I'm just back from the light-aircraft avionics firm. They need the roll servo for their autopilot: an electric capstan servo, whose drum works the ailerons through a bridle cable clamped to the aircraft's own control cable. Installers want it as a kit with bracket, bridle and lead. They'll take 500 a year, at a middle price.

**What it must do**
- Pull the control cable with 15 kg net, 65 mm each way, at 18 mm/s or more.
- Bear 320 N sideways on the drum from the bridle's two legs.
- Slip at 4.5 N m at the drum, so that the pilot can overpower it.
- Free the controls when its power is cut, even under full load, and stay free at 3.8 g.
- Work from -40 °C.

**What it must fit**
- Size: 200 mm along the drum's axis, 180 high and 140 wide, without loose leads and bridle. Mass: 1.5 kg.
- Mounting face: four No. 10 bolts on an 85 mm square, across the drum's axis. The aircraft's own bracket holds the two on one side and takes the cable's pull.
- Our bracket ties the other side to a flange overhead, to steady the servo. The flange has two AN3 bolts, 80 mm apart in a row along the drum's axis. The row starts 13.5 mm behind the mounting face and slopes down 8° toward the rear. Its middle is 98.3 mm above the square's middle and 35.8 mm toward our bracket.
- Bridle cable: 1.6 mm.
- Supply: 14 V bus (11 to 16 V), 28 W at most. Their amplifier drives the motor with up to 10 V either way. The lead ends in their keyed four-pin plug, 20 mm across.

Mechanics want to rig the bridle in the aircraft, and to open the servo without unsoldering.

We're a small machining and sheet-metal shop. There's money for one simple tool, and slip and gear play must be set by hand on the bench.

# The design

**What the cable asks of the drum**

1. *Drum size.* The rope runs at a radius of 28.1 mm, so 4.5 N m gives 4.5 / 0.0281 = 160 N, against the 147 N of 15 kg. A turn of 150° each way moves 2.62 × 28.1 = 74 mm. A drum with its rope at 20 mm would be lighter, but at the same shaft speed it makes only 15 mm/s.

2. *Side load.* With both legs equally taut, the bridle's 320 N acts 20.3 mm outside the front bearing in mid-travel, and wanders by under 2 mm as the rope winds along the drum. The bearings are 28.7 mm apart. The rear one takes 320 × 20.3 / 28.7 = 226 N and the front one 546 N. The gear's 200 N at slip (188 and 68 N, below) sits between them and can add 87 and 113 N. Both are flanged 10 x 22 x 6 ball bearings.

**A drive that can let go**

3. *Gearmotor.* I buy a 32 mm planetary gearmotor of 200:1, giving 1.3 N m at 29 rpm from 10 V. A 15-tooth pinion on a 60-tooth gear makes that about 5 N m at 7.25 rpm, or 21 mm/s of rope. Placed in line with the shaft, the same motor would give the drum only 1.3 N m of its 4.5. So it stands beside the shaft.

4. *Parting the gears.* Left in mesh, the pilot would have to turn an 800:1 train backward or slip the clutch. An idler swinging about the pinion could part it, but in one direction of drive the tooth force would pull it deeper into mesh. Instead the whole gearmotor swings on an arm. Its pivot lies on the tangent through the pitch point, 23 mm away, so the driving force has no moment about it. The separating force always pushes out: at slip, 4.5 / 0.024 = 188 N of drive gives 188 × tan 20° = 68 N. The 20° teeth part against a friction of up to tan 20° = 0.36, three times the grease's. Teeth of 25° would part up to 0.47, but they need a hob made to order, and the tool money goes into the cover.

5. *Release.* Two springs of 8 N pull at 22.8 mm from the pivot, giving 0.36 N m. The arm's 350 g at 24 mm asks as much at 4.4 g. The pinion lifts 2.4 mm, and the tooth tips clear by 0.7 mm.

6. *Engagement.* A rotary solenoid draws the arm down through a crank and link. At slip the arm pushes back with 68 N × 23 mm plus 0.44 N m from the stretched springs, 2.0 N m in all. At 46.4 mm that puts 43 N in the link. The solenoid seats with its crank 15° short of dead centre, where the link's lever is 2.4 mm, so it must hold 0.103 N m and has 0.18. Going past dead centre would save the holding current, but could keep the gears in mesh when power is cut.

**Slipping at one torque**

7. *Friction faces.* Six acetal discs sit in the drum, three at a radius of 20 mm and three at 15, between nickel-plated steel plates. At a friction of 0.2, 640 N × 0.2 × 35 mm = 4.5 N m. Three discs on one face at 20 mm would need 1,125 N, more than the 1,080 N that the spring stack gives at the end of its travel. Seven disc springs, a shim and a castellated nut set the force on the bench, and a cotter pin keeps it.

8. *Drive to the plates.* The inner plate is held by a roll pin and the outer one slides on two flats of the shaft. The shaft is 420 stainless at 32 HRC. Its weakest section is that pin's hole: 320 N × 14.9 mm over 47 mm³ gives 100 MPa in bending, before stress concentration.

**Keeping the rope on**

9. The groove seats the rope. A swaged T-pin holds the rope's middle, sunk in the groove, and a set screw grips its shank. Two sleeves stand 0.6 mm off the drum, too close for a 1.6 mm rope to pass. Each comes off by one screw for rigging.

**Frame, heat and cover**

10. *Frame.* Two 3.2 mm 6061 plates stand 26 mm apart on four posts. At 500 a year a machined housing wastes metal, and a cast one would take the tool money. Two posts dowel the plates and two only space them. The arm swings on the stainless post. The three aluminium posts lead the solenoid's 9 W forward with a drop under 6 K.

11. *Cover.* The one tool goes here. The cover is PC-ABS V0 with a 1.5 mm wall and 1.5° draft, and needs no side action. It stops 1.5 mm from the base plate. Its 21 mm grommet hole passes the plug.

12. *Bracket.* A gusset and a Z-shaped rail, both folded from 2 mm 5052, reach the sloping flange.

**Leads**

13. A shielded grey cable feeds the motor. White wires serve the solenoid's supply, ground and case. The motor's two cores are tied to the motor, so that its swing doesn't flex the terminals.

**How the pieces are made**
- Plates, arm, crank and link: laser-cut, with their seats and pivot holes finished by cutter or reamer.
- Posts, pins, guards, bush, discs and clutch plates: turned. The clutch faces are ground, and the outer plate's bore is wire-cut.
- Gears: 16MnCr5, cut with a stock 20° hob, case-hardened and bore-ground.
- Drum: turned with its helix in one chucking, then milled.
- Gusset and rail: laser-cut, folded and painted.

**Order of assembly**
1. Screw solenoid, posts and standoffs to the rear plate, and pin on the crank.
2. Slide the arm with its gearmotor onto its post, and clip on the link.
3. Enter the shaft and close the frame with the base plate.
4. Slide the seated solenoid in its slots to set the backlash, with a key through the base plate. Grease the teeth and hook on the springs.
5. Stack the clutch, set its torque, and fit cotter pin and guards.
6. Wire and test the servo open. Pass the plug through the cover, close the split grommet and screw the cover on.
7. Bolt on the riveted bracket.

For inspection, three screws and the grommet free the cover, with nothing unsoldered.

**Check against the brief**
- Pull of 15 kg: met at 160 N as set. Wear of 0.1 mm a face costs an estimated 8% and leaves 147 N, with no margin, so the nut is reset at overhaul. How long that wear takes is to be tested, to set the interval.
- Travel and speed: met, 74 mm each way for 65 and 21 mm/s for 18.
- Side load of 320 N: even trebled by the pin's hole, the shaft's 100 MPa stays under the 400 or so that its steel bears in endless reversed bending. Bearing life is to be tested, and so is the drum's bush: with both legs equally taut the pull acts 0.9 mm beyond its end in mid-travel and up to 2.6 mm at full travel, and further out when the outer leg pulls harder, so the clutch springs must keep the drum square.
- Slip at 4.5 N m: met as set. Its drift with temperature is to be tested.
- Release under load: met by the geometry up to a friction of 0.36, to be proved on test.
- Staying free at 3.8 g: met, 4.4 g. With one spring broken it's only 2.2 g. The buyer must say if 3.8 g applies then too; that takes stronger springs and solenoid.
- -40 °C: the discs' press of 0.08 mm keeps 0.02 mm, before creep. Their hold, grease and slip torque are to be tested.
- Size: met, 179 x 159 x 127 mm in 200 x 180 x 140.
- Mass: estimated at 1.23 kg, to be weighed. A tenth more still passes the 1.5 kg.
- Supply: met on rated currents with nothing to spare, (1.1 + 0.65) A × 16 V = 28 W at full load. Starting the motor draws more, so the buyer must confirm that the amplifier limits it to 1.1 A. Pull-in takes 1.5 A, or 24 W at 16 V. That leaves 0.25 A for the motor, which must run free until the gears mesh: to be tested.
- Mounting, bridle cable and plug: met. Holes on an 85 mm square; rail bolts 80 mm apart at 8°, from 13.5 mm back, their middle 98.3 mm up and 35.8 across; 1.6 mm rope; 20 mm plug.
- Rigging, opening and bench setting: met. One screw frees each guard, and three screws and the grommet free the cover; the nut sets slip, the solenoid's slots gear play.
- One simple tool: missed. The cover's mould is the one; the T-pin's swaging die comes on top, and isn't costed. The gears need only a stock hob. Wire-cutting the outer clutch plate's bore saves a broach, but costs machine time on each piece. Is there money for the die? If not, a fixing for the rope's middle that needs no die has to be worked out, and the model doesn't have one. That must be settled before release.
- Price: not costed. It must be, at 500 a year, before release.

**Weak spots**
- The gusset is soft across its web. Alone under the bridle's 320 N it would see 320 × 64 mm / 21 mm³ = 975 MPa, so the servo must never hang from this bracket only.
- The rear plate has just 2.5 mm between bearing seat and motor slot. Its stress under that bearing's 313 N has to be worked out.
- The solenoid's holding margin is 1.7, and it draws current all the time it's engaged.

design.py (build123d, millimetres) builds the pieces and their assembly, and ends with product, the parts list, where each made piece names the folder of its shop programs. Its other words: bodies: what moves as one, the first standing still; joins: how the copies of a body hold; joints: a tree, each at 0 in the pose drawn; holds_by: the pair that keeps a setting, or hand, or load; loops: pins that close a linkage; couples: gears, screws, belts and cables; springs: their two ends; cables: drawn only; order: each copy with the way it comes from, and how far; show: about six seconds of the product at work; stands: false if it is held, hung or bolted down; mounted: what a wall, door or bench holds; set: formed after fitting; hosted: borne by the machine named in part_of; part_of: the larger machine; in_place: wound, tied or threaded where it sits; yearly: how many are made in a year; spec: the ratings, loads, sizes and flows of such a product; aside: pushed off its place meanwhile; drives: what moves each axis; tools: tool points with their payload. Part 1 of 2:

FILE: design.py
"""Autopilot capstan servo: a swinging gearmotor, engaged by a solenoid, drives a bridle capstan through a slip clutch."""

import functools
import math

from build123d import *


# Layout points (u, v) lie in the base plate, from its middle: u toward the bracket, v up.
# Stations run along the output shaft, from the base plate's inner face toward the motor tube.


def polar(radius, angle):
    return Vector(radius, 0).rotate(Axis.Z, angle)


def heading(start, end):
    return math.degrees(math.atan2(end.Y - start.Y, end.X - start.X))


LEAD_IN = 0.4  # chamfer of bores and shaft ends
M3, M4 = 3, 4
M3_PITCH, M4_PITCH = 0.5, 0.7
M3_CLEAR, M4_CLEAR, M4_CLOSE = 3.4, 4.5, 4.3

# Base plate
PLATE = 101.6
PLATE_T = 3.2
PLATE_CORNER = 6
MOUNT_SQUARE = 85  # four No. 10-32 mounting bolts
MOUNT_HOLE = 5.1  # clearance for AN3 (No. 10) bolts
OUTPUT_AT = Vector(10, -13)

# Gears: 4 to 1. Teeth, link pins and pivot are greased with MIL-G-21164 molybdenum disulphide grease.
# The flanks push the loaded pinion out of mesh up to a friction of 0.36, three times that of the grease.
MODULE = 0.8
PRESSURE_ANGLE = 20  # of a stock hob
PINION_TEETH, GEAR_TEETH = 15, 60
SHIFT = 0.3  # profile shift, plus on the pinion and minus on the gear
BACKLASH = 0.04  # taken off the teeth of each
GEAR_X, GEAR_FACE = 8, 6
GEAR_HUB_D, GEAR_HUB_L, GEAR_HUB_ROOT = 22, 8, 0.8
PINION_FACE = 7
PINION_HUB_D, PINION_HUB_L = 10, 5
TOOTH_BREAK = 0.3  # chamfer on the ends of the teeth
BLANK_OVER = 0.02  # the blanks stand this much over the tip circles
MESH_ANGLE = 110  # from the output shaft toward the motor
CENTRES = MODULE * (PINION_TEETH + GEAR_TEETH) / 2
MOTOR_AT = OUTPUT_AT + polar(CENTRES, MESH_ANGLE)
PINION_X = GEAR_X - (PINION_FACE - GEAR_FACE) / 2 - PINION_HUB_L
PINION_ANGLE = MESH_ANGLE + 180 + 180 / PINION_TEETH

# Gearmotor and rotary solenoid
GEARHEAD_D, GEARHEAD_L = 32, 40
MOTOR_D, MOTOR_L = 26, 50  # at either end of its swing it clears the tube by 1.8, more than a wire's thickness
MOTOR_PILOT_D, MOTOR_PILOT_L = 16, 2
MOTOR_PCD = 26  # four M3
MOTOR_SHAFT_L = 20
MOTOR_LUGS = 18  # between the two terminals
DRIVE_SHAFT_D = 6  # of both units
UNIT_THREAD_L = 6  # depth of their tapped holes
LUG_H = 4
SOLENOID_AT = Vector(-23, -16)
SOLENOID_D, SOLENOID_L = 40, 27
SOLENOID_PILOT_D, SOLENOID_PILOT_L, SOLENOID_PILOT_HOLE = 12, 2, 12.2
SOLENOID_PCD, SOLENOID_SCREW_ANGLES = 28, (130, 310)  # two M3, clear of link and gear
SOLENOID_SHAFT_L = 13
SOLENOID_STROKE = 45  # from its seat, where the gears are in mesh, back to its own rest stop
REGULATOR, REGULATOR_AT = (22, 12, 7), Vector(0, -7)  # the potted current regulator on its back
LUG_ANGLES = (90, 210, 330)  # supply, ground and case
SOLENOID_LUGS = [Vector(-5, 8.5) + polar(2.5, angle) for angle in LUG_ANGLES]  # from its axis

# Engage arm. Its pivot lies on the tangent through the pitch point: the driving force has no moment about it, and the separating force always pushes out of mesh.
PIVOT_OFFSET = 23  # along that tangent
PIVOT_AT = OUTPUT_AT + polar(MODULE * GEAR_TEETH / 2, MESH_ANGLE) + polar(PIVOT_OFFSET, MESH_ANGLE - 90)
ARM_ANGLE = heading(PIVOT_AT, MOTOR_AT)
ARM_X, ARM_T = 16, 6
ARM_OUTLINE = [(-10, -10, 8), (41, -24.5, 4.5), (54, 3, 5), (37, 16, 6), (12, 16, 10), (-10, 10, 8)]  # corners with their radii
ARM_MOTOR = Vector((MOTOR_AT - PIVOT_AT).length, 0)
MOTOR_SCREWS = [ARM_MOTOR + polar(MOTOR_PCD / 2, angle) for angle in (45, 135, 225, 315)]
ARM_LINK = Vector(47, 0)
ARM_SPRING = Vector(36, -18)
ARM_LIFT, ARM_SWING = 2.4, 5.8  # of the pinion when released, and in degrees: the tooth tips then clear by 0.7
LIFT_ANGLE = ARM_ANGLE - 90 - ARM_SWING / 2
BUSH_D, BUSH_SEAT_D = 14, 13
BUSH_END_PLAY = 0.3
PRESS, BUSH_PRESS = 0.03, 0.05  # interference of the pins and of the bush
RUNNING, POST_PLAY = 0.04, 0.06  # play of plain pivots; the bush closes by 0.02 as it is pressed
MOTOR_SCREW_HEAD, COUNTERSINK_D = 6.72, 6.8  # ISO 10642 M3


def on_arm(point):
    return PIVOT_AT + point.rotate(Axis.Z, ARM_ANGLE)


# Crank and link. The solenoid seats with the crank 15 degrees short of dead centre: the link's lever of 2.4 is eight times that of its pins' friction, so it can't lock.
# At slip torque mesh and springs ask 0.10 N m of the 0.18 that it holds seated; to pull in, the springs ask 0.07 of its 0.12.
CRANK_R, CRANK_HUB_D, CRANK_END_D = 13, 13, 9
LINK_L, LINK_W, LINK_T = 41.7, 9, 2
PIN_D, PIN_SEAT_L = 4, 5.5
PIN_COLLAR_D, PIN_COLLAR_L = 6, 0.5
PIN_JOURNAL_L, PIN_END_L = 2.2, 1.3
CLIP_GROOVE_D, CLIP_GROOVE_W, CLIP_D, CLIP_T = 3.2, 0.65, 7, 0.6  # DIN 6799 3.2
LINK_TOP = on_arm(ARM_LINK)
LINK_SPAN = (LINK_TOP - SOLENOID_AT).length
CRANK_ANGLE = heading(SOLENOID_AT, LINK_TOP) + math.degrees(math.acos((LINK_SPAN**2 + CRANK_R**2 - LINK_L**2) / (2 * LINK_SPAN * CRANK_R)))
LINK_FOOT = SOLENOID_AT + polar(CRANK_R, CRANK_ANGLE)
LINK_X = ARM_X - PIN_COLLAR_L - (PIN_JOURNAL_L + LINK_T) / 2
CLIP_X = ARM_X - PIN_COLLAR_L - PIN_JOURNAL_L - CLIP_GROOVE_W

# Frame. The three spacer posts are aluminium: they lead the solenoid's heat to the base plate, and so to the airframe.
POST_D, POST_L = 11, 26
PIVOT_D = 10  # the fourth post, on which the arm swings
PIVOT_POST_D = PIVOT_D - POST_PLAY
SPIGOT_D, SPIGOT_L = 6, 2.6
POST_END = POST_L / 2 + SPIGOT_L
BUSH_FRONT, BUSH_BACK = BUSH_END_PLAY / 2 - ARM_X, POST_L - BUSH_END_PLAY / 2 - ARM_X  # from the arm's face
SPIGOT_PLAY, SPIGOT_FREE_HOLE = 0.02, 6.2  # two posts dowel the plates, two only space them
POST_THREAD_L, POST_DRILL_L = 9, 11.5
FRAME_ANCHOR_AT = Vector(20, 40)
DOWEL_POSTS = [PIVOT_AT, Vector(-14, -41)]
FREE_POSTS = [Vector(-41, 4), Vector(41, -4)]
POSTS = DOWEL_POSTS + FREE_POSTS
REAR_X = POST_L + PLATE_T
REAR_HALF, REAR_FLAT = 47, 22.5
REAR_OUTLINE = [(-REAR_HALF, -REAR_FLAT, 5), (-REAR_FLAT, -REAR_HALF, 5), (REAR_FLAT, -REAR_HALF, 5), (REAR_HALF, -REAR_FLAT, 5),
                (REAR_HALF, REAR_FLAT, 5), (REAR_FLAT, REAR_HALF, 5), (-REAR_FLAT, REAR_HALF, 5), (-REAR_HALF, REAR_FLAT, 5)]
MOTOR_SLOT_W = 33
TUBE_AT = MOTOR_AT + polar(ARM_LIFT / 2, LIFT_ANGLE)
# The backlash is set by sliding the seated solenoid along the link; a straight key then reaches its screws through the base plate.
SLOT_TRAVEL, SLOT_ANGLE = 1.6, heading(LINK_FOOT, LINK_TOP)
SOLENOID_SCREWS = [SOLENOID_AT + polar(SOLENOID_PCD / 2, angle) for angle in SOLENOID_SCREW_ANGLES]
KEY_HOLE = 6
BEARING_BORE, BEARING_D, BEARING_W = 10, 22, 6  # F6900-ZZ
BEARING_RING_D, BEARING_FLANGE_D, BEARING_FLANGE_T = 13.8, 25, 1.5
# Each bearing has one pressed ring, so the frame opens by hand. The front one locates the shaft, its inner ring clamped by the clutch; the rear one floats in its plate.
FRONT_SEAT_D, FRONT_JOURNAL_D = BEARING_D - 0.02, BEARING_BORE - 0.01  # N7 and g6
REAR_SEAT_D, REAR_JOURNAL_D = BEARING_D + 0.01, BEARING_BORE + 0.004  # H7 and k5
POST_BORES = [(DOWEL_POSTS, SPIGOT_D), (FREE_POSTS, SPIGOT_FREE_HOLE)]  # in line through both plates
STANDOFF_AF, STANDOFF_STUD = 7, 8
SHORT_STANDOFF, LONG_STANDOFF = 10, 40
SHORT_THREAD_L, LONG_THREAD_L = 8, 10  # their tapped holes
SHORT_STANDOFFS_AT, LONG_STANDOFF_AT = [Vector(38, 22), Vector(33, -18)], Vector(-26, 17.5)
STANDOFFS_AT = [*SHORT_STANDOFFS_AT, LONG_STANDOFF_AT]
SCREW_L, MOTOR_SCREW_L, SOLENOID_SCREW_L = 8, 10, 8
SMALL_WASHER = (3.2, 7, 0.5)  # ISO 7089 M3
M4_AF, M4_NUT_H = 7, 3.2  # ISO 4032

# Two return springs of 8 N keep the arm on its rest up to 4.4 g; if one breaks, the other still does to 2.2 g.
SPRING_WIRE, SPRING_D, SPRING_COILS, SPRING_FREE = 0.7, 6, 21, 24.5
SPRING_SPACING = 7
SPRINGS_X = [(ARM_X + side * SPRING_SPACING) / 2 for side in (-1, 1)]  # so that the arm and the base plate take the same anchor
ANCHOR_D, ANCHOR_L, ANCHOR_SEAT_L = 6, 13.5, 3
ANCHOR_NECK_D, ANCHOR_NECK_W = 3, 1.5
SPRING_ANGLE = heading(on_arm(ARM_SPRING), FRAME_ANCHOR_AT)
SPRING_HOOK = polar((ANCHOR_NECK_D + SPRING_WIRE) / 2, SPRING_ANGLE)  # each hook lies round its anchor's neck
SPRING_FROM, SPRING_TO = on_arm(ARM_SPRING) - SPRING_HOOK, FRAME_ANCHOR_AT + SPRING_HOOK
SPRING_L = (SPRING_TO - SPRING_FROM).length

# Capstan and slip clutch: 640 N of spring force on six acetal discs slips at 4.5 N m, at a friction of 0.2. Nut and shims set that torque on the bench.
# The springs are pressed 2 mm of their 4.2, and give 1,080 N at the end, enough for a friction of 0.12; wear of 0.1 a face costs 8%.
CAPSTAN_D, CAPSTAN_W, CAPSTAN_EDGE = 58, 18.5, 0.5
CAPSTAN_X = -31
CAPSTAN_ANGLE = 5  # where the bridle pin stands
GROOVE_PITCH, GROOVE_DEPTH = 3.5, 1.7
GROOVE_ROOT, GROOVE_ANGLE = 0.9, 60
ROPE_D = 1.6
ROPE_R = CAPSTAN_D / 2 - GROOVE_DEPTH + ROPE_D / 2
RECESS_D, RECESS_DEPTH = 43, 10
LINER_D, LINER_L = 12, 8  # wrapped bush
DISC_POCKET_D, DISC_T, DISC_PROUD = 11, 2, 0.5
DISC_D = DISC_POCKET_D + 0.08  # pressed in, and still tight at -40 C
DISC_ANGLES, FRONT_DISC_R, REAR_DISC_R = (60, 180, 300), 15, 20
FRONT_DISCS, REAR_DISCS = ([polar(radius, angle) for angle in DISC_ANGLES] for radius in (FRONT_DISC_R, REAR_DISC_R))
# The bridle pin is a T: its barrel is swaged onto the rope and lies sunk in the groove, and a set screw grips its shank.
BRIDLE_HOLE, BRIDLE_PIN_PLAY, BRIDLE_PIN_FOOT = 3, 0.1, 22.3
BRIDLE_PIN_D = BRIDLE_HOLE - BRIDLE_PIN_PLAY
BARREL_L, BARREL_FLOOR = 9, 26
BARREL_BLANK = (3.4, 1.9)  # height and bore before swaging, for 1/16 in cable to MIL-DTL-83420
BARREL_BORE = 1.35  # as swaged: it presses the rope's strands together and sinks between them
BARREL_R = BARREL_FLOOR + BRIDLE_PIN_D / 2
SET_SCREW_R, SET_SCREW_L = 24, 6
INNER_PLATE_D, CLUTCH_PLATE_T, INNER_HUB_D = 54, 3, 22
NOSE_D, NOSE_L = 13.5, 0.8  # of that hub: it bears on the bearing's inner ring only
INNER_SLOT_DEPTH, PIN_FLOOR_GAP = 4.2, 0.3  # the slot grips its roll pin without play, and puts no thrust on it
OUTER_PLATE_D, OUTER_PLATE_L, OUTER_HUB_D = 42, 5, 28
FLATS, FLATS_PLAY = 8.4, 0.03  # the outer plate slides on two flats of the shaft
ROLL_PIN_D, ROLL_PIN_L = 3, 20
SMALL_PIN_D, SMALL_PIN_L = 2, 10
DISC_SPRINGS, DISC_SPRING_D, DISC_SPRING_BORE, DISC_SPRING_T = 7, 23, 8.2, 0.9
DISC_SPRING_H = 1.42  # as fitted, 1.7 free
SHIM = (8.05, 14, 0.5)  # DIN 988, chosen so that the nut's slots reach the cotter hole; one slot is 7% of the torque
NUT_WASHER = (8.4, 16, 1.6)  # ISO 7089 M8
NUT_AF, NUT_H, NUT_SLOT_W, NUT_SLOT_DEPTH = 12.7, 4.8, 2.2, 2.4
COTTER_HOLE, COTTER_WIRE = 2, 0.85
BEARING_FACE_X = BEARING_FLANGE_T - BEARING_W
INNER_PLATE_X = CAPSTAN_X + CAPSTAN_W + DISC_PROUD
INNER_PLATE_L = BEARING_FACE_X - INNER_PLATE_X
OUTER_PLATE_X = CAPSTAN_X + RECESS_DEPTH - DISC_PROUD
DISC_SPRING_X = OUTER_PLATE_X - OUTER_PLATE_L
SHIM_X = DISC_SPRING_X - DISC_SPRINGS * DISC_SPRING_H - SHIM[2]
NUT_X = SHIM_X - NUT_WASHER[2]
# Each rope guard is a sleeve on one screw from the capstan's side: it comes off for rigging, and goes back to the same gap within 0.2.
GUARD_D, GUARD_BORE, GUARD_FOOT_D, GUARD_FOOT_L, GUARD_GAP = 7, 4.1, 9, 2, 0.6
GUARD_SCREW_L = 35
CLINCH_HOLE, CLINCH_SHANK_L, CLINCH_D, CLINCH_H = 5.4, 0.9, 7.9, 2  # self-clinching nut M4
GUARD_L = -CAPSTAN_X - PLATE_T
GUARD_ANGLES = (35, -70)
GUARDS_AT = [OUTPUT_AT + polar(CAPSTAN_D / 2 + GUARD_GAP + GUARD_D / 2, angle) for angle in GUARD_ANGLES]
BALL_D, BALL_SHANK_D, BALL_SHANK_L = 4.8, 2.9, 7.5

# Output shaft
THREAD_D, THREAD_PITCH = 8, 1
SHAFT_TIP_X = -46
SHAFT_END_X = 31.5
GEAR_SEAT_D, COLLAR_D, COLLAR_L = 12, 15, 4
SLIDING = 0.02  # play of pinned hubs
CLUTCH_SEAT, GEAR_SEAT = BEARING_BORE - RUNNING, GEAR_SEAT_D - SLIDING
BEARING_FLOAT = 0.3  # between the rear bearing's flange and its plate
THREAD_END_X = NUT_X + 3  # the plain shank runs on at the thread's diameter, and centres the springs
CLUTCH_END_X = DISC_SPRING_X + DISC_PROUD  # the outer plate follows 0.5 of the discs' wear before a spring meets this shoulder
FLATS_END_X = OUTER_PLATE_X + 2 * DISC_PROUD
JOURNAL_X = BEARING_FACE_X - 0.3
SHOULDER_X = POST_L - BEARING_FLANGE_T - BEARING_FLOAT
GEAR_PIN_X = GEAR_X + GEAR_FACE + GEAR_HUB_L / 2
INNER_PIN_X = BEARING_FACE_X - INNER_SLOT_DEPTH + PIN_FLOOR_GAP + ROLL_PIN_D / 2
COTTER_X = NUT_X - NUT_H + NUT_SLOT_DEPTH / 2
SHAFT_HOLES = [(GEAR_PIN_X, ROLL_PIN_D), (INNER_PIN_X, ROLL_PIN_D), (COTTER_X, COTTER_HOLE)]

# Cover: outlines at the rim, heights from the rim
COVER_GAP, DRAFT = 1.5, 1.5
WALL = 1.5
COVER_HALF, COVER_FLAT = 50.5, 24
UPRIGHT_R, TOP_R, ROOT_R = 5, 3, 1.5
FIRST_STEP = [(-COVER_HALF, -COVER_FLAT), (-COVER_FLAT, -COVER_HALF), (COVER_FLAT, -COVER_HALF), (COVER_HALF, -COVER_FLAT),
              (COVER_HALF, COVER_FLAT), (COVER_FLAT, COVER_HALF), (-COVER_FLAT, COVER_HALF), (-COVER_HALF, COVER_FLAT)]  # closed all round the gears and the linkage
SECOND_STEP = [FIRST_STEP[0], FIRST_STEP[1], (-16.5, -COVER_HALF), (13, -21), (5, 39), (-25, 39), (-COVER_HALF, -2.5)]
FIRST_H, SECOND_H = 40.2, 71.2
WELL_D, WELL_WALL, WELL_DRAFT, WELL_EDGE = 8.6, 1, 5, 0.4  # wells that sink the screws' heads and sit on the standoffs
SHORT_FLOOR, LONG_FLOOR = (REAR_X + standoff + WALL - COVER_GAP for standoff in (SHORT_STANDOFF, LONG_STANDOFF))
WELLS = [*[(at, SHORT_FLOOR) for at in SHORT_STANDOFFS_AT], (LONG_STANDOFF_AT, LONG_FLOOR)]
TUBE_H, TUBE_ROOT_D, TUBE_END_D, TUBE_END_R = 130.5, 44.5, 33.5, 4
RIB_ANGLE, RIB_H, RIB_BLEND = -55, 126, 2.5  # channel for the motor's wires
RIB_ROOT, RIB_END = (21, 4.5), (15.5, 4)  # distance from the tube's axis and radius
GROMMET_HOLE, GROMMET_BORE, GROMMET_D, GROMMET_LIP = 21, 5, 24, 1.2  # the hole passes the plug, so the cover comes right off the wired servo
GROMMET_AT, GROMMET_ANGLE, GROMMET_SPAN, GROMMET_SLIT = Vector(-29, -1.5), 100, 12.4, 0.2
CABLE_EXIT, WIRE_EXIT = (GROMMET_AT + polar(side * GROMMET_SPAN / 2, GROMMET_ANGLE) for side in (1, -1))
SECOND_X = COVER_GAP + SECOND_H

# Bracket
SHEET_T, BEND_R, SHEET_CORNER = 2, 3, 1.5
WEB_Y = PLATE / 2 + BEND_R + SHEET_T  # far face of both webs
RAIL_FOOT, RAIL_TILT = Vector(-1.2, 130), 8
RAIL_L, RAIL_DEPTH, RAIL_FLANGE = 96, 26, 29
RAIL_BOLTS, RAIL_BOLT_OUT = 80, 20  # two AN3 bolts into the airframe
SEAT_W, SEAT_FROM, SEAT_TO = 22, 4.5, 54.5  # the flanges that are riveted together
RIVET_D, RIVET_HOLE, RIVET_OUT, RIVETS, RIVET_PITCH = 4, 4.1, 13, 3, 16
RIVETS_ALONG = [(SEAT_FROM + SEAT_TO) / 2 + RIVET_PITCH * (k - (RIVETS - 1) / 2) for k in range(RIVETS)]
GUSSET_TOP, GUSSET_SLOPE = 102, 41
GUSSET_STRIP = 16
GUSSET_TABS = [(0, 16.4, 19.3), (76, GUSSET_TOP, 23)]  # from and to in height, and reach from the web's far face
GUSSET_RELIEF = 1.5
GUSSET_BOLTS = [(PLATE - MOUNT_SQUARE) / 2, (PLATE + MOUNT_SQUARE) / 2]
RAIL_BOLTS_ALONG = [(RAIL_L - RAIL_BOLTS) / 2, (RAIL_L + RAIL_BOLTS) / 2]
BOLT_D, BOLT_PITCH, BOLT_AF, BOLT_HEAD_H, BOLT_THREAD_L = 4.83, 0.794, 9.5, 3.2, 10.3  # AN3, 10-32
SHORT_BOLT, LONG_BOLT = 16.7, 19.8
WASHER_D, WASHER_T, LOCKNUT_H = 11.1, 1.6, 6.2

# Leads
CABLE_D, WIRE_D = 5, 1.5
TIE_W, TIE_T, TIE_HEAD = 2.5, 0.9, (5, 4.7, 3.6)
LEAD_BUNDLE, BRIDLE_BUNDLE = 7.4, 4.8
SLEEVE_OUT, SLEEVE_IN = 4, 7.5  # the braid's reach from the cover's face
PLUG_D, PLUG_L, PLUG_AT = 20, 36, Vector(97, 42, 10)


def rounded_polygon(corners):
    """A sketch through (x, y, radius) corners."""
    with BuildSketch() as sketch:
        Polygon(*[corner[:2] for corner in corners], align=None)
        for x, y, radius in corners:
            if radius:
                fillet(sketch.vertices().sort_by_distance((x, y, 0))[0], radius)
    return sketch.sketch


def half_section(corners):
    """The half section of a turned piece, through (diameter, z, chamfer) corners; the chamfer may be left off."""
    with BuildSketch(Plane.XZ) as sketch:
        Polygon(*[(corner[0] / 2, corner[1]) for corner in corners], align=None)
        for d, z, *edge in corners:
            if edge:
                chamfer(sketch.vertices().sort_by_distance((d / 2, z, 0))[0], edge[0])
    return sketch.sketch


def hexagon(across_flats, height):
    """A hexagon on z = 0, flats across x, with its corners coned off."""
    corner = across_flats / math.sqrt(3)
    cone = (corner - across_flats / 2) * math.tan(math.radians(30))
    with BuildPart() as prism:
        with BuildSketch():
            RegularPolygon(corner, 6, rotation=30)
        extrude(amount=height)
        revolve(half_section([(0, 0), (0.98 * across_flats, 0), (2.02 * corner, cone), (2.02 * corner, height - cone), (0.98 * across_flats, height), (0, height)]), Axis.Z, mode=Mode.INTERSECT)
    return prism.part


UP = (Align.CENTER, Align.CENTER, Align.MIN)
DOWN = (Align.CENTER, Align.CENTER, Align.MAX)


# Frame

def make_base_plate():
    with BuildPart() as plate:
        with BuildSketch():
            RectangleRounded(PLATE, PLATE, PLATE_CORNER)
            with GridLocations(MOUNT_SQUARE, MOUNT_SQUARE, 2, 2):
                Circle(MOUNT_HOLE / 2, mode=Mode.SUBTRACT)
            with Locations(*GUARDS_AT):
                Circle(CLINCH_HOLE / 2, mode=Mode.SUBTRACT)
            with Locations(*SOLENOID_SCREWS):
                Circle(KEY_HOLE / 2, mode=Mode.SUBTRACT)
        extrude(amount=PLATE_T)
        with Locations((0, 0, PLATE_T)):
            for centres, d in [([OUTPUT_AT], FRONT_SEAT_D), *POST_BORES, ([FRAME_ANCHOR_AT], PIN_D)]:
                with Locations(*centres):
                    CounterSinkHole(d / 2, d / 2 + LEAD_IN, counter_sink_angle=90)
    return plate.part


def make_rear_plate():
    with BuildPart() as plate:
        with BuildSketch():
            add(rounded_polygon(REAR_OUTLINE))
            with Locations(TUBE_AT):
                SlotCenterToCenter(ARM_LIFT, MOTOR_SLOT_W, rotation=LIFT_ANGLE, mode=Mode.SUBTRACT)
            with Locations(*SOLENOID_SCREWS):
                SlotCenterToCenter(SLOT_TRAVEL, M3_CLEAR, rotation=SLOT_ANGLE, mode=Mode.SUBTRACT)
            with Locations(*STANDOFFS_AT):
                Circle(M4_CLOSE / 2, mode=Mode.SUBTRACT)
            with Locations(SOLENOID_AT):
                SlotCenterToCenter(SLOT_TRAVEL, SOLENOID_PILOT_HOLE, rotation=SLOT_ANGLE, mode=Mode.SUBTRACT)
        extrude(amount=PLATE_T)
        for centres, d in [([OUTPUT_AT], REAR_SEAT_D), *POST_BORES]:
            with Locations(*[Location(at, (180, 0, 0)) for at in centres]):
                CounterSinkHole(d / 2, d / 2 + LEAD_IN, counter_sink_angle=90)
    return plate.part


def post_section(body):
    """From the middle to one end."""
    spigot = SPIGOT_D - SPIGOT_PLAY
    return [(0, 0), (body, 0), (body, POST_L / 2, 0.3), (spigot, POST_L / 2), (spigot, POST_END, LEAD_IN), (0, POST_END)]


def frame_post(body):
    with BuildPart() as post:
        revolve(half_section(post_section(body)), Axis.Z)
        with Locations((0, 0, POST_END)):
            CounterBoreHole((M4 - M4_PITCH) / 2, M4 / 2, POST_THREAD_L, POST_DRILL_L)
        mirror(about=Plane.XY)
    return post.part


def make_spacer_post():
    return frame_post(POST_D)


def make_pivot_post():
    return frame_post(PIVOT_POST_D)


def guard_section():
    return [(GUARD_BORE, 0), (GUARD_FOOT_D, 0, 0.2), (GUARD_FOOT_D, GUARD_FOOT_L, LEAD_IN), (GUARD_D, GUARD_FOOT_L), (GUARD_D, GUARD_L, 0.2), (GUARD_BORE, GUARD_L, 0.2)]


def make_cable_guard():
    with BuildPart() as guard:
        revolve(half_section(guard_section()), Axis.Z)
    return guard.part


# Drive

def tip_diameter(teeth, shift):
    return MODULE * (teeth + 2 + 2 * shift)


def involute_teeth(teeth, shift):
    """The outline of a spur gear, with a tooth on +x."""
    pressure = math.radians(PRESSURE_ANGLE)
    base, tip = MODULE * teeth / 2 * math.cos(pressure), tip_diameter(teeth, shift) / 2
    root = tip - 2.25 * MODULE
    start = max(base, root)

    def flank(radius, side):
        roll = math.acos(base / max(radius, base))
        half = (math.pi / 2 + 2 * shift * math.tan(pressure) - BACKLASH / MODULE) / teeth + math.tan(pressure) - pressure - math.tan(roll) + roll
        return polar(radius, side * math.degrees(half))

    with BuildSketch() as tooth:
        with BuildLine():
            for side in (1, -1):
                ThreePointArc(flank(start, side), flank(start + 0.4 * (tip - start), side), flank(tip, side))
            ThreePointArc(flank(tip, 1), (tip, 0), flank(tip, -1))
            Polyline(flank(start, 1), flank(start, 1) * 0.9, flank(start, -1) * 0.9, flank(start, -1))
        make_face()
    with BuildSketch() as wheel:
        Circle(root)
        with PolarLocations(0, teeth):
            add(tooth.sketch)
    return wheel.sketch


def gear_section():
    blank, length = tip_diameter(GEAR_TEETH, -SHIFT) + BLANK_OVER, GEAR_FACE + GEAR_HUB_L
    return [(GEAR_SEAT_D, 0, 0.6), (blank, 0, TOOTH_BREAK), (blank, GEAR_FACE, TOOTH_BREAK), (GEAR_HUB_D, GEAR_FACE), (GEAR_HUB_D, length, LEAD_IN), (GEAR_SEAT_D, length)]


def make_output_gear():
    with BuildPart() as gear:
        extrude(involute_teeth(GEAR_TEETH, -SHIFT), GEAR_FACE + GEAR_HUB_L)
        revolve(half_section(gear_section()), Axis.Z, mode=Mode.INTERSECT)
        fillet(gear.faces().filter_by(Plane.XY).sort_by(Axis.Z)[1].inner_wires()[0].edges(), GEAR_HUB_ROOT)
        with Locations((0, 0, GEAR_PIN_X - GEAR_X)):
            Cylinder(ROLL_PIN_D / 2, 2 * GEAR_HUB_D, rotation=(0, 90, 0), mode=Mode.SUBTRACT)
    return gear.part


def pinion_section():
    blank, length = tip_diameter(PINION_TEETH, SHIFT) + BLANK_OVER, PINION_HUB_L + PINION_FACE
    return [(DRIVE_SHAFT_D, 0), (PINION_HUB_D, 0, LEAD_IN), (PINION_HUB_D, PINION_HUB_L), (blank, PINION_HUB_L, TOOTH_BREAK), (blank, length, TOOTH_BREAK), (DRIVE_SHAFT_D, length, LEAD_IN)]


def make_pinion():
    with BuildPart() as pinion:
        extrude(involute_teeth(PINION_TEETH, SHIFT), PINION_HUB_L + PINION_FACE)
        revolve(half_section(pinion_section()), Axis.Z, mode=Mode.INTERSECT)
        with Locations((0, 0, PINION_HUB_L / 2)):
            Cylinder(SMALL_PIN_D / 2, 2 * PINION_HUB_D, rotation=(0, 90, 0), mode=Mode.SUBTRACT)
    return pinion.part


def shaft_section():
    return [(0, SHAFT_TIP_X), (THREAD_D, SHAFT_TIP_X, 0.7), (THREAD_D, CLUTCH_END_X),
            (CLUTCH_SEAT, CLUTCH_END_X, 0.3), (CLUTCH_SEAT, JOURNAL_X), (FRONT_JOURNAL_D, BEARING_FACE_X), (FRONT_JOURNAL_D, BEARING_FLANGE_T),
            (GEAR_SEAT, BEARING_FLANGE_T), (GEAR_SEAT, GEAR_X - COLLAR_L), (COLLAR_D, GEAR_X - COLLAR_L, LEAD_IN), (COLLAR_D, GEAR_X, 0.2), (GEAR_SEAT, GEAR_X),
            (GEAR_SEAT, SHOULDER_X, 0.3), (REAR_JOURNAL_D, SHOULDER_X), (REAR_JOURNAL_D, SHAFT_END_X, 0.6), (0, SHAFT_END_X)]


def make_output_shaft():
    with BuildPart() as shaft:
        revolve(half_section(shaft_section()), Axis.Z)
        for x, d in SHAFT_HOLES:
            with Locations((0, 0, x)):
                Cylinder(d / 2, COLLAR_D, rotation=(0, 90, 0), mode=Mode.SUBTRACT)
        with Locations((0, 0, FLATS_END_X)), PolarLocations((FLATS - FLATS_PLAY) / 2, 2):
            Box(COLLAR_D, COLLAR_D, FLATS_END_X - CLUTCH_END_X, align=(Align.MIN, Align.CENTER, Align.MAX), mode=Mode.SUBTRACT)
    return shaft.part


# Engage mechanism

def make_engage_arm():
    with BuildPart() as arm:
        extrude(rounded_polygon(ARM_OUTLINE), ARM_T)
        for centres, d in (([Vector()], BUSH_SEAT_D), ([ARM_LINK, ARM_SPRING], PIN_D)):
            with Locations(*[Location(at, (180, 0, 0)) for at in centres]):
                CounterSinkHole(d / 2, d / 2 + LEAD_IN, counter_sink_angle=90)
        with Locations(*[Location(at, (180, 0, 0)) for at in MOTOR_SCREWS]):
            CounterSinkHole(M3_CLEAR / 2, COUNTERSINK_D / 2, counter_sink_angle=90)
        with Locations(ARM_MOTOR + Vector(0, 0, ARM_T)):
            CounterSinkHole(MOTOR_PILOT_D / 2, MOTOR_PILOT_D / 2 + LEAD_IN, counter_sink_angle=90)
    return arm.part


def bush_section():
    seat = BUSH_SEAT_D + BUSH_PRESS
    return [(PIVOT_D, BUSH_FRONT), (BUSH_D, BUSH_FRONT), (BUSH_D, 0), (seat, 0), (seat, BUSH_BACK, LEAD_IN), (PIVOT_D, BUSH_BACK, LEAD_IN)]


def make_pivot_bush():
    with BuildPart() as bush:
        revolve(half_section(bush_section()), Axis.Z)
    return bush.part


def make_crank():
    slope = math.degrees(math.acos((CRANK_HUB_D - CRANK_END_D) / 2 / CRANK_R))
    end = Vector(CRANK_R, 0)
    with BuildPart() as crank:
        with BuildSketch():
            with BuildLine():
                ThreePointArc(polar(CRANK_HUB_D / 2, slope), polar(CRANK_HUB_D / 2, 180), polar(CRANK_HUB_D / 2, -slope))
                ThreePointArc(end + polar(CRANK_END_D / 2, slope), end + polar(CRANK_END_D / 2, 0), end + polar(CRANK_END_D / 2, -slope))
                for side in (slope, -slope):
                    Line(polar(CRANK_HUB_D / 2, side), end + polar(CRANK_END_D / 2, side))
            make_face()
        extrude(amount=ARM_T)
        with Locations((0, 0, ARM_T)):
            CounterSinkHole(DRIVE_SHAFT_D / 2, DRIVE_SHAFT_D / 2 + LEAD_IN, counter_sink_angle=90)
        with Locations(Location(end, (180, 0, 0))):
            CounterSinkHole(PIN_D / 2, PIN_D / 2 + LEAD_IN, counter_sink_angle=90)
        with Locations((0, 0, ARM_T / 2)):
            Cylinder(SMALL_PIN_D / 2, 2 * CRANK_HUB_D, rotation=(90, 0, 0), mode=Mode.SUBTRACT)
    return crank.part


def make_link():
    with BuildPart() as link:
        with BuildSketch():
            with Locations((LINK_L / 2, 0)):
                SlotCenterToCenter(LINK_L, LINK_W)
            with Locations((0, 0), (LINK_L, 0)):
                Circle(PIN_D / 2, mode=Mode.SUBTRACT)
        extrude(amount=LINK_T)
    return link.part


def link_pin_section():
    seat, journal, groove = PIN_D + PRESS, PIN_D - RUNNING, CLIP_X - ARM_X
    return [(0, groove - PIN_END_L), (journal, groove - PIN_END_L, LEAD_IN), (journal, groove), (CLIP_GROOVE_D, groove), (CLIP_GROOVE_D, groove + CLIP_GROOVE_W),
            (journal, groove + CLIP_GROOVE_W), (journal, -PIN_COLLAR_L), (PIN_COLLAR_D, -PIN_COLLAR_L), (PIN_COLLAR_D, 0), (seat, 0), (seat, PIN_SEAT_L, LEAD_IN), (0, PIN_SEAT_L)]


def make_link_pin():
    with BuildPart() as pin:
        revolve(half_section(link_pin_section()), Axis.Z)
    return pin.part


ANCHOR_NECKS = [(-x - ANCHOR_NECK_W / 2, -x + ANCHOR_NECK_W / 2) for x in reversed(SPRINGS_X)]


def spring_anchor_section():
    seat = PIN_D + PRESS
    necks = [corner for start, end in ANCHOR_NECKS for corner in ((ANCHOR_D, start), (ANCHOR_NECK_D, start), (ANCHOR_NECK_D, end), (ANCHOR_D, end))]
    return [(0, -ANCHOR_L), (ANCHOR_D, -ANCHOR_L, LEAD_IN), *necks, (ANCHOR_D, 0), (seat, 0), (seat, ANCHOR_SEAT_L, LEAD_IN), (0, ANCHOR_SEAT_L)]


def make_spring_anchor():
    with BuildPart() as pin:
        revolve(half_section(spring_anchor_section()), Axis.Z)
    return pin.part


def make_return_spring():
    """The room that the coils and hooks take."""
    with BuildPart() as spring:
        with BuildSketch():
            Circle(SPRING_D / 2)
            Circle(SPRING_D / 2 - SPRING_WIRE, mode=Mode.SUBTRACT)
        extrude(amount=SPRING_L)
    return spring.part


# Capstan and slip clutch

def capstan_section():
    return [(LINER_D, RECESS_DEPTH), (RECESS_D, RECESS_DEPTH), (RECESS_D, 0, LEAD_IN), (CAPSTAN_D, 0, CAPSTAN_EDGE), (CAPSTAN_D, CAPSTAN_W, CAPSTAN_EDGE), (LINER_D, CAPSTAN_W, LEAD_IN)]


def make_capstan():
    root, rim = CAPSTAN_D / 2 - GROOVE_DEPTH, CAPSTAN_D / 2 + 0.2
    mouth = GROOVE_ROOT / 2 + (rim - root) * math.tan(math.radians(GROOVE_ANGLE / 2))
    with BuildPart() as turn:
        with BuildSketch(Plane.XZ):
            Polygon((root, -GROOVE_ROOT / 2), (rim, -mouth), (rim, mouth), (root, GROOVE_ROOT / 2), align=None)
        sweep(path=Edge.make_helix(GROOVE_PITCH, GROOVE_PITCH, root), is_frenet=True)
    turns = math.ceil(CAPSTAN_W / 2 / GROOVE_PITCH + 0.5)
    with BuildPart() as capstan:
        revolve(half_section(capstan_section()), Axis.Z)
        for k in range(-turns, turns):
            with Locations((0, 0, CAPSTAN_W / 2 + k * GROOVE_PITCH)):
                add(turn.part, mode=Mode.SUBTRACT)
        with Locations(*[at + Vector(0, 0, RECESS_DEPTH) for at in FRONT_DISCS], *[at + Vector(0, 0, CAPSTAN_W) for at in REAR_DISCS]):
            Cylinder(DISC_POCKET_D / 2, 2 * (DISC_T - DISC_PROUD), mode=Mode.SUBTRACT)
        with Locations(Location((BRIDLE_PIN_FOOT, 0, CAPSTAN_W / 2), (0, 90, 0))):
            Cylinder(BRIDLE_HOLE / 2, BARREL_L, align=UP, mode=Mode.SUBTRACT)
        with BuildSketch(Plane.YZ.offset(BARREL_FLOOR)):
            with Locations((0, CAPSTAN_W / 2)):
                SlotCenterToCenter(BARREL_L, BRIDLE_HOLE)
        extrude(amount=BARREL_L, mode=Mode.SUBTRACT)
        with Locations((SET_SCREW_R, 0, 0)):
            Cylinder(M3 / 2, CAPSTAN_W / 2, align=UP, mode=Mode.SUBTRACT)
    return capstan.part


def clutch_flange(d, hub):
    """The friction face lies on z = 0."""
    return [(d, 0, LEAD_IN), (d, CLUTCH_PLATE_T, LEAD_IN), (hub, CLUTCH_PLATE_T)]


def inner_plate_section():
    hub_end = INNER_PLATE_L - NOSE_L
    return [(BEARING_BORE, 0), *clutch_flange(INNER_PLATE_D, INNER_HUB_D), (INNER_HUB_D, hub_end, LEAD_IN), (NOSE_D, hub_end), (NOSE_D, INNER_PLATE_L), (BEARING_BORE, INNER_PLATE_L, LEAD_IN)]


def make_inner_clutch_plate():
    with BuildPart() as plate:
        revolve(half_section(inner_plate_section()), Axis.Z)
        with Locations((0, 0, INNER_PLATE_L)):
            Box(INNER_PLATE_D, ROLL_PIN_D, INNER_SLOT_DEPTH, align=DOWN, mode=Mode.SUBTRACT)
    return plate.part


def outer_plate_section():
    return [(FLATS, 0, (BEARING_BORE - FLATS) / 2 + LEAD_IN), *clutch_flange(OUTER_PLATE_D, OUTER_HUB_D), (OUTER_HUB_D, OUTER_PLATE_L, LEAD_IN), (FLATS, OUTER_PLATE_L)]


def double_d():
    with BuildSketch() as bore:
        Circle(BEARING_BORE / 2)
        Rectangle(FLATS, 2 * BEARING_BORE, mode=Mode.INTERSECT)
    return bore.sketch


def make_outer_clutch_plate():
    with BuildPart() as plate:
        revolve(half_section(outer_plate_section()), Axis.Z)
        extrude(double_d(), OUTER_PLATE_L, mode=Mode.SUBTRACT)
    return plate.part


def friction_disc_section():
    """It goes in with its chamfered face, on z = 0, first."""
    return [(0, 0), (DISC_D, 0, 0.3), (DISC_D, DISC_T), (0, DISC_T)]


def make_friction_disc():
    with BuildPart() as disc:
        revolve(half_section(friction_disc_section()), Axis.Z)
    return disc.part


BRIDLE_SHANK_L = BARREL_FLOOR - BRIDLE_PIN_FOOT


def bridle_pin_section(height):
    return [(0, 0), (BRIDLE_PIN_D, 0, 0.3), (BRIDLE_PIN_D, BRIDLE_SHANK_L), (BARREL_L, BRIDLE_SHANK_L), (BARREL_L, BRIDLE_SHANK_L + height), (0, BRIDLE_SHANK_L + height)]


def bridle_pin(height, bore):
    """The shank stands on z = 0, and the barrel lies along y."""
    with BuildPart() as pin:
        revolve(half_section(bridle_pin_section(height)), Axis.Z)
        with Locations((0, 0, BRIDLE_SHANK_L)), PolarLocations(BRIDLE_PIN_D / 2, 2):
            Box(BARREL_L, BARREL_L, height, align=(Align.MIN, Align.CENTER, Align.MIN), mode=Mode.SUBTRACT)
        with Locations((0, 0, BRIDLE_SHANK_L + height / 2)):
            Cylinder(bore / 2, 2 * BARREL_L, rotation=(90, 0, 0), mode=Mode.SUBTRACT)
    return pin.part


def make_bridle_pin():
    return bridle_pin(BRIDLE_PIN_D, BARREL_BORE)


# Cover

def cover_step(outline, height, inset):
    with BuildPart() as step:
        with BuildSketch():
            Polygon(*outline, align=None)
            if inset:
                offset(amount=-inset, kind=Kind.INTERSECTION)
        extrude(amount=height - inset, taper=DRAFT)
        fillet(step.edges().filter_by(lambda edge: edge.bounding_box().size.Z > 1), UPRIGHT_R - inset)
        fillet(step.faces().sort_by(Axis.Z)[-1].edges(), TOP_R - inset)
    return step.part


def cover_tube(inset):
    with BuildPart() as rib:
        for (out, radius), z in ((RIB_ROOT, 0), (RIB_END, RIB_H - inset)):
            with BuildSketch(Plane.XY.offset(z)):
                with Locations(TUBE_AT + polar(out, RIB_ANGLE)):
                    Circle(radius - inset)
        loft()
        fillet(rib.faces().sort_by(Axis.Z)[-1].edges(), TOP_R - inset)
    with BuildPart() as tube:
        with Locations(TUBE_AT):
            Cone(TUBE_ROOT_D / 2 - inset, TUBE_END_D / 2 - inset, TUBE_H - inset, align=UP)
        fillet(tube.faces().sort_by(Axis.Z)[-1].edges(), TUBE_END_R - inset)
        add(rib.part)
        fillet(tube.edges(Select.NEW).filter_by(lambda edge: edge.center().Z > 1), RIB_BLEND + inset)
    return tube.part


@functools.cache
def cover_body(inset):
    """The cover as a solid; with the wall as inset, the room inside it."""
    with BuildPart() as body:
        add(cover_step(FIRST_STEP, FIRST_H, inset))
        add(cover_step(SECOND_STEP, SECOND_H, inset))
        add(cover_tube(inset))
        if not inset:
            ledge = body.faces().filter_by(Plane.XY).sort_by(Axis.Z)[1]
            roots = ledge.edges().filter_by(lambda edge: body.part.distance_to(edge @ 0.5 + Vector(0, 0, 2)) < 0.3)
            fillet(body.edges(Select.NEW).filter_by(lambda edge: edge.center().Z > FIRST_H + 1) + roots, ROOT_R)
    return body.part


def cover_with_wells(inset):
    radius = WELL_D / 2 + (WELL_WALL if inset else 0)
    with BuildPart() as body:
        add(cover_body(inset))
        for at, floor in WELLS:
            with Locations(at + Vector(0, 0, floor - inset)):
                Cone(radius, radius + 3 * WALL * math.tan(math.radians(WELL_DRAFT)), 3 * WALL, align=UP, mode=Mode.SUBTRACT)
            fillet(body.edges(Select.LAST).filter_by(lambda edge: edge.bounding_box().size.X > 1), WELL_EDGE)
    return body.part


COVER_HOLES = [*[(at, floor, M4_CLEAR) for at, floor in WELLS], (GROMMET_AT, SECOND_H, GROMMET_HOLE)]


def make_cover():
    outside, room = cover_with_wells(0), cover_with_wells(WALL)
    with BuildPart() as cover:
        add(outside)
        add(room, mode=Mode.SUBTRACT)
        for at, height, d in COVER_HOLES:
            with Locations(at + Vector(0, 0, height)):
                Cylinder(d / 2, 2 * WALL, align=DOWN, mode=Mode.SUBTRACT)
    return cover.part


# Bracket: each web lies on z = 0, with x to the right and y up

BEND_OUT = BEND_R + SHEET_T
TAB_BEND_X = BEND_R - PLATE_T


def on_rail(along, up):
    return RAIL_FOOT + Vector(along, up).rotate(Axis.Z, -RAIL_TILT)

def flange(start, angle, width, reach, side, holes=(), hole=0):
    """A square bend and its flange, on the web's edge that runs from start at angle, with the web on its right. It folds to side (1 or -1 in z), as far as reach from the web's other face. holes: (along, reach)."""
    inside = SHEET_T / 2 + side * (SHEET_T / 2 + BEND_R)
    far = SHEET_T / 2 + side * (reach - SHEET_T / 2)
    edge = Plane(start, x_dir=polar(1, angle + 90), z_dir=polar(1, angle))
    with BuildPart() as part:
        with BuildSketch(edge):
            with Locations((0, inside)):
                Circle(BEND_OUT)
                Circle(BEND_R, mode=Mode.SUBTRACT)
                Rectangle(BEND_OUT, BEND_OUT, align=(Align.MIN, Align.MAX if side > 0 else Align.MIN), mode=Mode.INTERSECT)
            with Locations((BEND_R + SHEET_T / 2, (inside + far) / 2)):
                Rectangle(SHEET_T, abs(far - inside))
        extrude(amount=width)
        fillet(part.faces().sort_by(Axis.Z)[-(side > 0)].edges().sort_by(SortBy.LENGTH)[:2], SHEET_CORNER)
        for along, out in holes:
            with Locations(edge * Location((BEND_R, SHEET_T / 2 + side * (out - SHEET_T / 2), along), (0, 90, 0))):
                Cylinder(hole / 2, 2 * BEND_OUT, mode=Mode.SUBTRACT)
    return part.part


def gusset_web():
    """Corners of the gusset's web between its bends, with their radii."""
    left, right = on_rail(SEAT_FROM, -BEND_OUT), on_rail(SEAT_TO, -BEND_OUT)
    knee = right.Y - (right.X - GUSSET_STRIP) * math.tan(math.radians(GUSSET_SLOPE))
    (foot, low, _), (high, top, _) = GUSSET_TABS
    relief = TAB_BEND_X + GUSSET_RELIEF
    return [(TAB_BEND_X, foot, 0), (GUSSET_STRIP, foot, 4), (GUSSET_STRIP, knee, 10), (right.X, right.Y, 0), (left.X, left.Y, 0), (left.X, top, 2.5),
            (TAB_BEND_X, top, 0), (TAB_BEND_X, high, 0), (relief, high, 1), (relief, low, 1), (TAB_BEND_X, low, 0)]


def gusset_flanges():
    """The two tabs for the base plate, then the seat for the rail."""
    tabs = [(Vector(TAB_BEND_X, low), 90, high - low, reach, 1, [(bolt - low, WEB_Y - MOUNT_SQUARE / 2)], MOUNT_HOLE) for (low, high, reach), bolt in zip(GUSSET_TABS, GUSSET_BOLTS)]
    return [*tabs, (on_rail(SEAT_FROM, -BEND_OUT), -RAIL_TILT, SEAT_TO - SEAT_FROM, SEAT_W, -1, [(along - SEAT_FROM, RIVET_OUT) for along in RIVETS_ALONG], RIVET_HOLE)]


def make_gusset():
    web, flanges = rounded_polygon(gusset_web()), [flange(*sizes) for sizes in gusset_flanges()]
    with BuildPart() as gusset:
        extrude(web, SHEET_T, dir=(0, 0, 1))
        add(flanges)
    return gusset.part


def rail_web():
    return [(0, BEND_OUT, 0), (RAIL_L, BEND_OUT, 0), (RAIL_L, RAIL_DEPTH - BEND_OUT, 0), (0, RAIL_DEPTH - BEND_OUT, 0)]


def rail_flanges():
    """The flange for the airframe, then the seat on the gusset."""
    return [(Vector(0, RAIL_DEPTH - BEND_OUT), 0, RAIL_L, RAIL_FLANGE, 1, [(along, RAIL_BOLT_OUT) for along in RAIL_BOLTS_ALONG], MOUNT_HOLE),
            (Vector(RAIL_L, BEND_OUT), 180, RAIL_L, SEAT_W, -1, [(RAIL_L - along, RIVET_OUT) for along in RIVETS_ALONG], RIVET_HOLE)]


def make_rail():
    web, flanges = rounded_polygon(rail_web()), [flange(*sizes) for sizes in rail_flanges()]
    with BuildPart() as rail:
        extrude(web, SHEET_T, dir=(0, 0, 1))
        add(flanges)
    return rail.part


# Bought units: the mounting face lies on z = 0, the shaft points to +z

def make_gearhead():
    with BuildPart() as head:
        Cylinder(GEARHEAD_D / 2, GEARHEAD_L, align=DOWN)
        chamfer(head.edges().filter_by(GeomType.CIRCLE), LEAD_IN)
        Cylinder(MOTOR_PILOT_D / 2 - SLIDING, MOTOR_PILOT_L, align=UP)
        with BuildSketch(Plane.XY.offset(-UNIT_THREAD_L - 2), Plane.XY.offset(3 - GEARHEAD_L)):
            Circle(GEARHEAD_D / 2)
            Circle(GEARHEAD_D / 2 - 0.4, mode=Mode.SUBTRACT)
        extrude(amount=0.5, mode=Mode.SUBTRACT)  # joints of the ring gear
        with PolarLocations(MOTOR_PCD / 2, 4, 45):
            Cylinder(M3 / 2, UNIT_THREAD_L, align=DOWN, mode=Mode.SUBTRACT)
        Cylinder(DRIVE_SHAFT_D / 2 + 0.02, 4 * UNIT_THREAD_L, mode=Mode.SUBTRACT)
    return head.part


def make_motor():
    with BuildPart() as motor:
        Cylinder(MOTOR_D / 2, MOTOR_L, align=DOWN)
        fillet(motor.faces().sort_by(Axis.Z)[0].edges(), 1)
        with Locations((0, 0, -MOTOR_L)):
            Cylinder(MOTOR_D / 6, 2, align=DOWN)  # rear bearing
            with GridLocations(MOTOR_LUGS, 0, 2, 1):
                Box(0.5, 2.8, LUG_H, align=DOWN)
    return motor.part


def drive_shaft(length, pin_at):
    with BuildPart() as shaft:
        revolve(half_section([(0, -2 * UNIT_THREAD_L), (DRIVE_SHAFT_D - 0.01, -2 * UNIT_THREAD_L), (DRIVE_SHAFT_D - 0.01, length, LEAD_IN), (0, length)]), Axis.Z)
        with Locations((0, 0, pin_at)):
            Cylinder(SMALL_PIN_D / 2, 2 * DRIVE_SHAFT_D, rotation=(0, 90, 0), mode=Mode.SUBTRACT)
    return shaft.part


def make_gearmotor_shaft():
    return drive_shaft(MOTOR_SHAFT_L, ARM_X + ARM_T - PINION_X - PINION_HUB_L / 2)


SOLENOID_THREADS = [polar(SOLENOID_PCD / 2, -angle) for angle in SOLENOID_SCREW_ANGLES]


def make_solenoid():
    with BuildPart() as case:
        Cylinder(SOLENOID_D / 2, SOLENOID_L, align=DOWN)
        fillet(case.edges().filter_by(GeomType.CIRCLE), 1.5)
        Cylinder(SOLENOID_PILOT_D / 2, SOLENOID_PILOT_L, align=UP)
        with Locations(*SOLENOID_THREADS):
            Cylinder(M3 / 2, UNIT_THREAD_L, align=DOWN, mode=Mode.SUBTRACT)
        with Locations((REGULATOR_AT.X, -REGULATOR_AT.Y, -SOLENOID_L)):
            Box(*REGULATOR, align=DOWN)
        fillet(case.faces().sort_by(Axis.Z)[0].edges(), 1)
        with Locations(*[(lug.X, -lug.Y, -SOLENOID_L) for lug in SOLENOID_LUGS]):
            Box(0.5, 2.8, LUG_H, align=DOWN)
        Cylinder(DRIVE_SHAFT_D / 2 + 0.02, 4 * UNIT_THREAD_L, mode=Mode.SUBTRACT)
    return case.part


def make_solenoid_shaft():
    return drive_shaft(SOLENOID_SHAFT_L, REAR_X - ARM_X - ARM_T / 2)


# Standard parts

def ring(bore, outside, height):
    with BuildPart() as part:
        Cylinder(outside / 2, height, align=UP)
        Cylinder(bore / 2, height, align=UP, mode=Mode.SUBTRACT)
    return part.part


def make_bearing_outer_ring():
    face, back, bore = -BEARING_FLANGE_T, BEARING_W - BEARING_FLANGE_T, BEARING_RING_D + 0.1
    shield = BEARING_D - 3
    with BuildPart() as outer:
        revolve(half_section([(bore, face + 0.3), (shield, face + 0.3), (shield, face), (BEARING_FLANGE_D, face), (BEARING_FLANGE_D, 0), (BEARING_D, 0),
                              (BEARING_D, back, 0.3), (shield, back), (shield, back - 0.3), (bore, back - 0.3)]), Axis.Z)
    return outer.part


def make_bearing_inner_ring():
    face, back = -BEARING_FLANGE_T, BEARING_W - BEARING_FLANGE_T
    with BuildPart() as inner:
        revolve(half_section([(BEARING_BORE, face, 0.5), (BEARING_RING_D, face), (BEARING_RING_D, back), (BEARING_BORE, back, 0.3)]), Axis.Z)
    return inner.part


def make_capstan_bush():
    with BuildPart() as bush:
        revolve(half_section([(BEARING_BORE, 0, 0.2), (LINER_D, 0, 0.3), (LINER_D, LINER_L, 0.3), (BEARING_BORE, LINER_L, 0.2)]), Axis.Z)
    return bush.part


def make_disc_spring():
    with BuildPart() as spring:
        revolve(half_section([(DISC_SPRING_D, 0), (DISC_SPRING_D, DISC_SPRING_T), (DISC_SPRING_BORE, DISC_SPRING_H), (DISC_SPRING_BORE, DISC_SPRING_H - DISC_SPRING_T)]), Axis.Z)
    return spring.part


def roll_pin(d, length):
    """Along x, about its middle."""
    with BuildPart() as pin:
        Cylinder(d / 2, length, rotation=(0, 90, 0))
        chamfer(pin.edges().filter_by(GeomType.CIRCLE), d / 10)
        Cylinder(0.3 * d, length, rotation=(0, 90, 0), mode=Mode.SUBTRACT)
        Box(length, d, 0.12 * d, align=(Align.CENTER, Align.MIN, Align.CENTER), mode=Mode.SUBTRACT)
    return pin.part


def make_castellated_nut():
    blank = hexagon(NUT_AF, NUT_H)
    with BuildPart() as nut:
        add(blank)
        Hole(THREAD_D / 2)
        with Locations((0, 0, NUT_H)), PolarLocations(0, 3):
            Box(2 * NUT_AF, NUT_SLOT_W, NUT_SLOT_DEPTH, align=DOWN, mode=Mode.SUBTRACT)
    return nut.part


def make_cotter_pin():
    """Along x, with the shaft's end toward +z: one leg is bent over that end, the other down the nut's flat."""
    leg, eye = COTTER_WIRE / 2 + 0.01, -NUT_AF / 2 - 1
    over, down, end = THREAD_D / 2 + COTTER_WIRE, NUT_AF / 2 + COTTER_WIRE, COTTER_X - SHAFT_TIP_X + COTTER_WIRE / 2 + 0.05
    with BuildPart() as pin:
        with BuildSketch(Plane.XZ):
            with BuildLine():
                FilletPolyline((eye, leg), (over, leg), (over, end), (-1, end), radius=1)
                offset(amount=COTTER_WIRE / 2)
            make_face()
            with BuildLine():
                FilletPolyline((eye, -leg), (down, -leg), (down, -3), radius=0.8)
                offset(amount=COTTER_WIRE / 2)
            make_face()
            with Locations((eye - 1, 0)):
                Circle(2 * COTTER_WIRE)
                Circle(COTTER_WIRE, mode=Mode.SUBTRACT)
        extrude(amount=COTTER_WIRE / 2, both=True)
    return pin.part


def screw(d, length, head, socket):
    """head: the corners of its half section, from the shank to the axis; socket: across flats and depth."""
    with BuildPart() as part:
        revolve(half_section([(0, -length), (d, -length, 0.12 * d), *head]), Axis.Z)
        with BuildSketch(Plane.XY.offset(head[-1][1])):
            RegularPolygon(socket[0] / 2, 6, major_radius=False)
        extrude(amount=-socket[1], mode=Mode.SUBTRACT)
    return part.part


def make_frame_screw():
    return screw(M4, SCREW_L, [(M4, 0), (9.2, 0), (9.2, 0.7), (7.4, 0.7), (6, 1.7), (3.6, 2.2), (0, 2.2)], (2.5, 1.5))


def make_cover_screw():
    return screw(M4, SCREW_L, [(M4, 0), (7.6, 0), (7.6, 0.4), (6, 1.7), (3.6, 2.2), (0, 2.2)], (2.5, 1.5))


def make_motor_screw():
    return screw(M3, MOTOR_SCREW_L, [(M3, (M3 - MOTOR_SCREW_HEAD) / 2), (MOTOR_SCREW_HEAD, 0), (0, 0)], (2, 1.2))


def cap_screw(d, length, head, socket):
    return screw(d, length, [(d, 0), (head, 0), (head, d, 0.1 * d), (0, d)], (socket, 0.55 * d))


def make_guard_screw():
    return cap_screw(M4, GUARD_SCREW_L, 7, 3)


def make_solenoid_screw():
    return cap_screw(M3, SOLENOID_SCREW_L, 5.5, 2.5)


def make_guard_nut():
    with BuildPart() as nut:
        Cylinder(CLINCH_D / 2, CLINCH_H, align=UP)
        Cylinder(CLINCH_HOLE / 2, CLINCH_SHANK_L, align=DOWN)
        Hole(M4 / 2)
    return nut.part


def set_screw(length):
    return screw(M3, length, [(M3, 0), (0, 0)], (1.5, 2))


def hex_nut(d, across_flats, height):
    blank = hexagon(across_flats, height)
    with BuildPart() as nut:
        add(blank)
        Hole(d / 2)
    return nut.part


def make_e_clip():
    with BuildPart() as clip:
        with BuildSketch():
            Circle(CLIP_D / 2)
            Circle(CLIP_GROOVE_D / 2, mode=Mode.SUBTRACT)
            Polygon((0, -1.2), (CLIP_D / 2, -1.7), (CLIP_D / 2, 1.7), (0, 1.2), align=None, mode=Mode.SUBTRACT)
        extrude(amount=CLIP_T)
    return clip.part


def make_short_standoff():
    blank = hexagon(STANDOFF_AF, SHORT_STANDOFF)
    with BuildPart() as standoff:
        add(blank)
        revolve(half_section([(0, -STANDOFF_STUD), (M4, -STANDOFF_STUD, LEAD_IN), (M4, 0), (0, 0)]), Axis.Z)
        with Locations((0, 0, SHORT_STANDOFF)):
            Hole(M4 / 2, SHORT_THREAD_L)
    return standoff.part


def make_long_standoff():
    blank = hexagon(STANDOFF_AF, LONG_STANDOFF)
    with BuildPart() as standoff:
        add(blank)
        with Locations((0, 0, 0), (0, 0, LONG_STANDOFF)):
            Hole(M4 / 2, LONG_THREAD_L)
    return standoff.part


def bolt(length):
    head = hexagon(BOLT_AF, BOLT_HEAD_H)
    with BuildPart() as part:
        add(head)
        revolve(half_section([(0, -length), (BOLT_D, -length, 0.12 * BOLT_D), (BOLT_D, 0), (0, 0)]), Axis.Z)
    return part.part


def make_locknut():
    blank = hexagon(BOLT_AF, 0.65 * LOCKNUT_H)
    with BuildPart() as nut:
        Cylinder(0.48 * BOLT_AF, LOCKNUT_H, align=UP)
        fillet(nut.faces().sort_by(Axis.Z)[-1].edges(), 1.2)
        add(blank)
        Hole(BOLT_D / 2)
    return nut.part
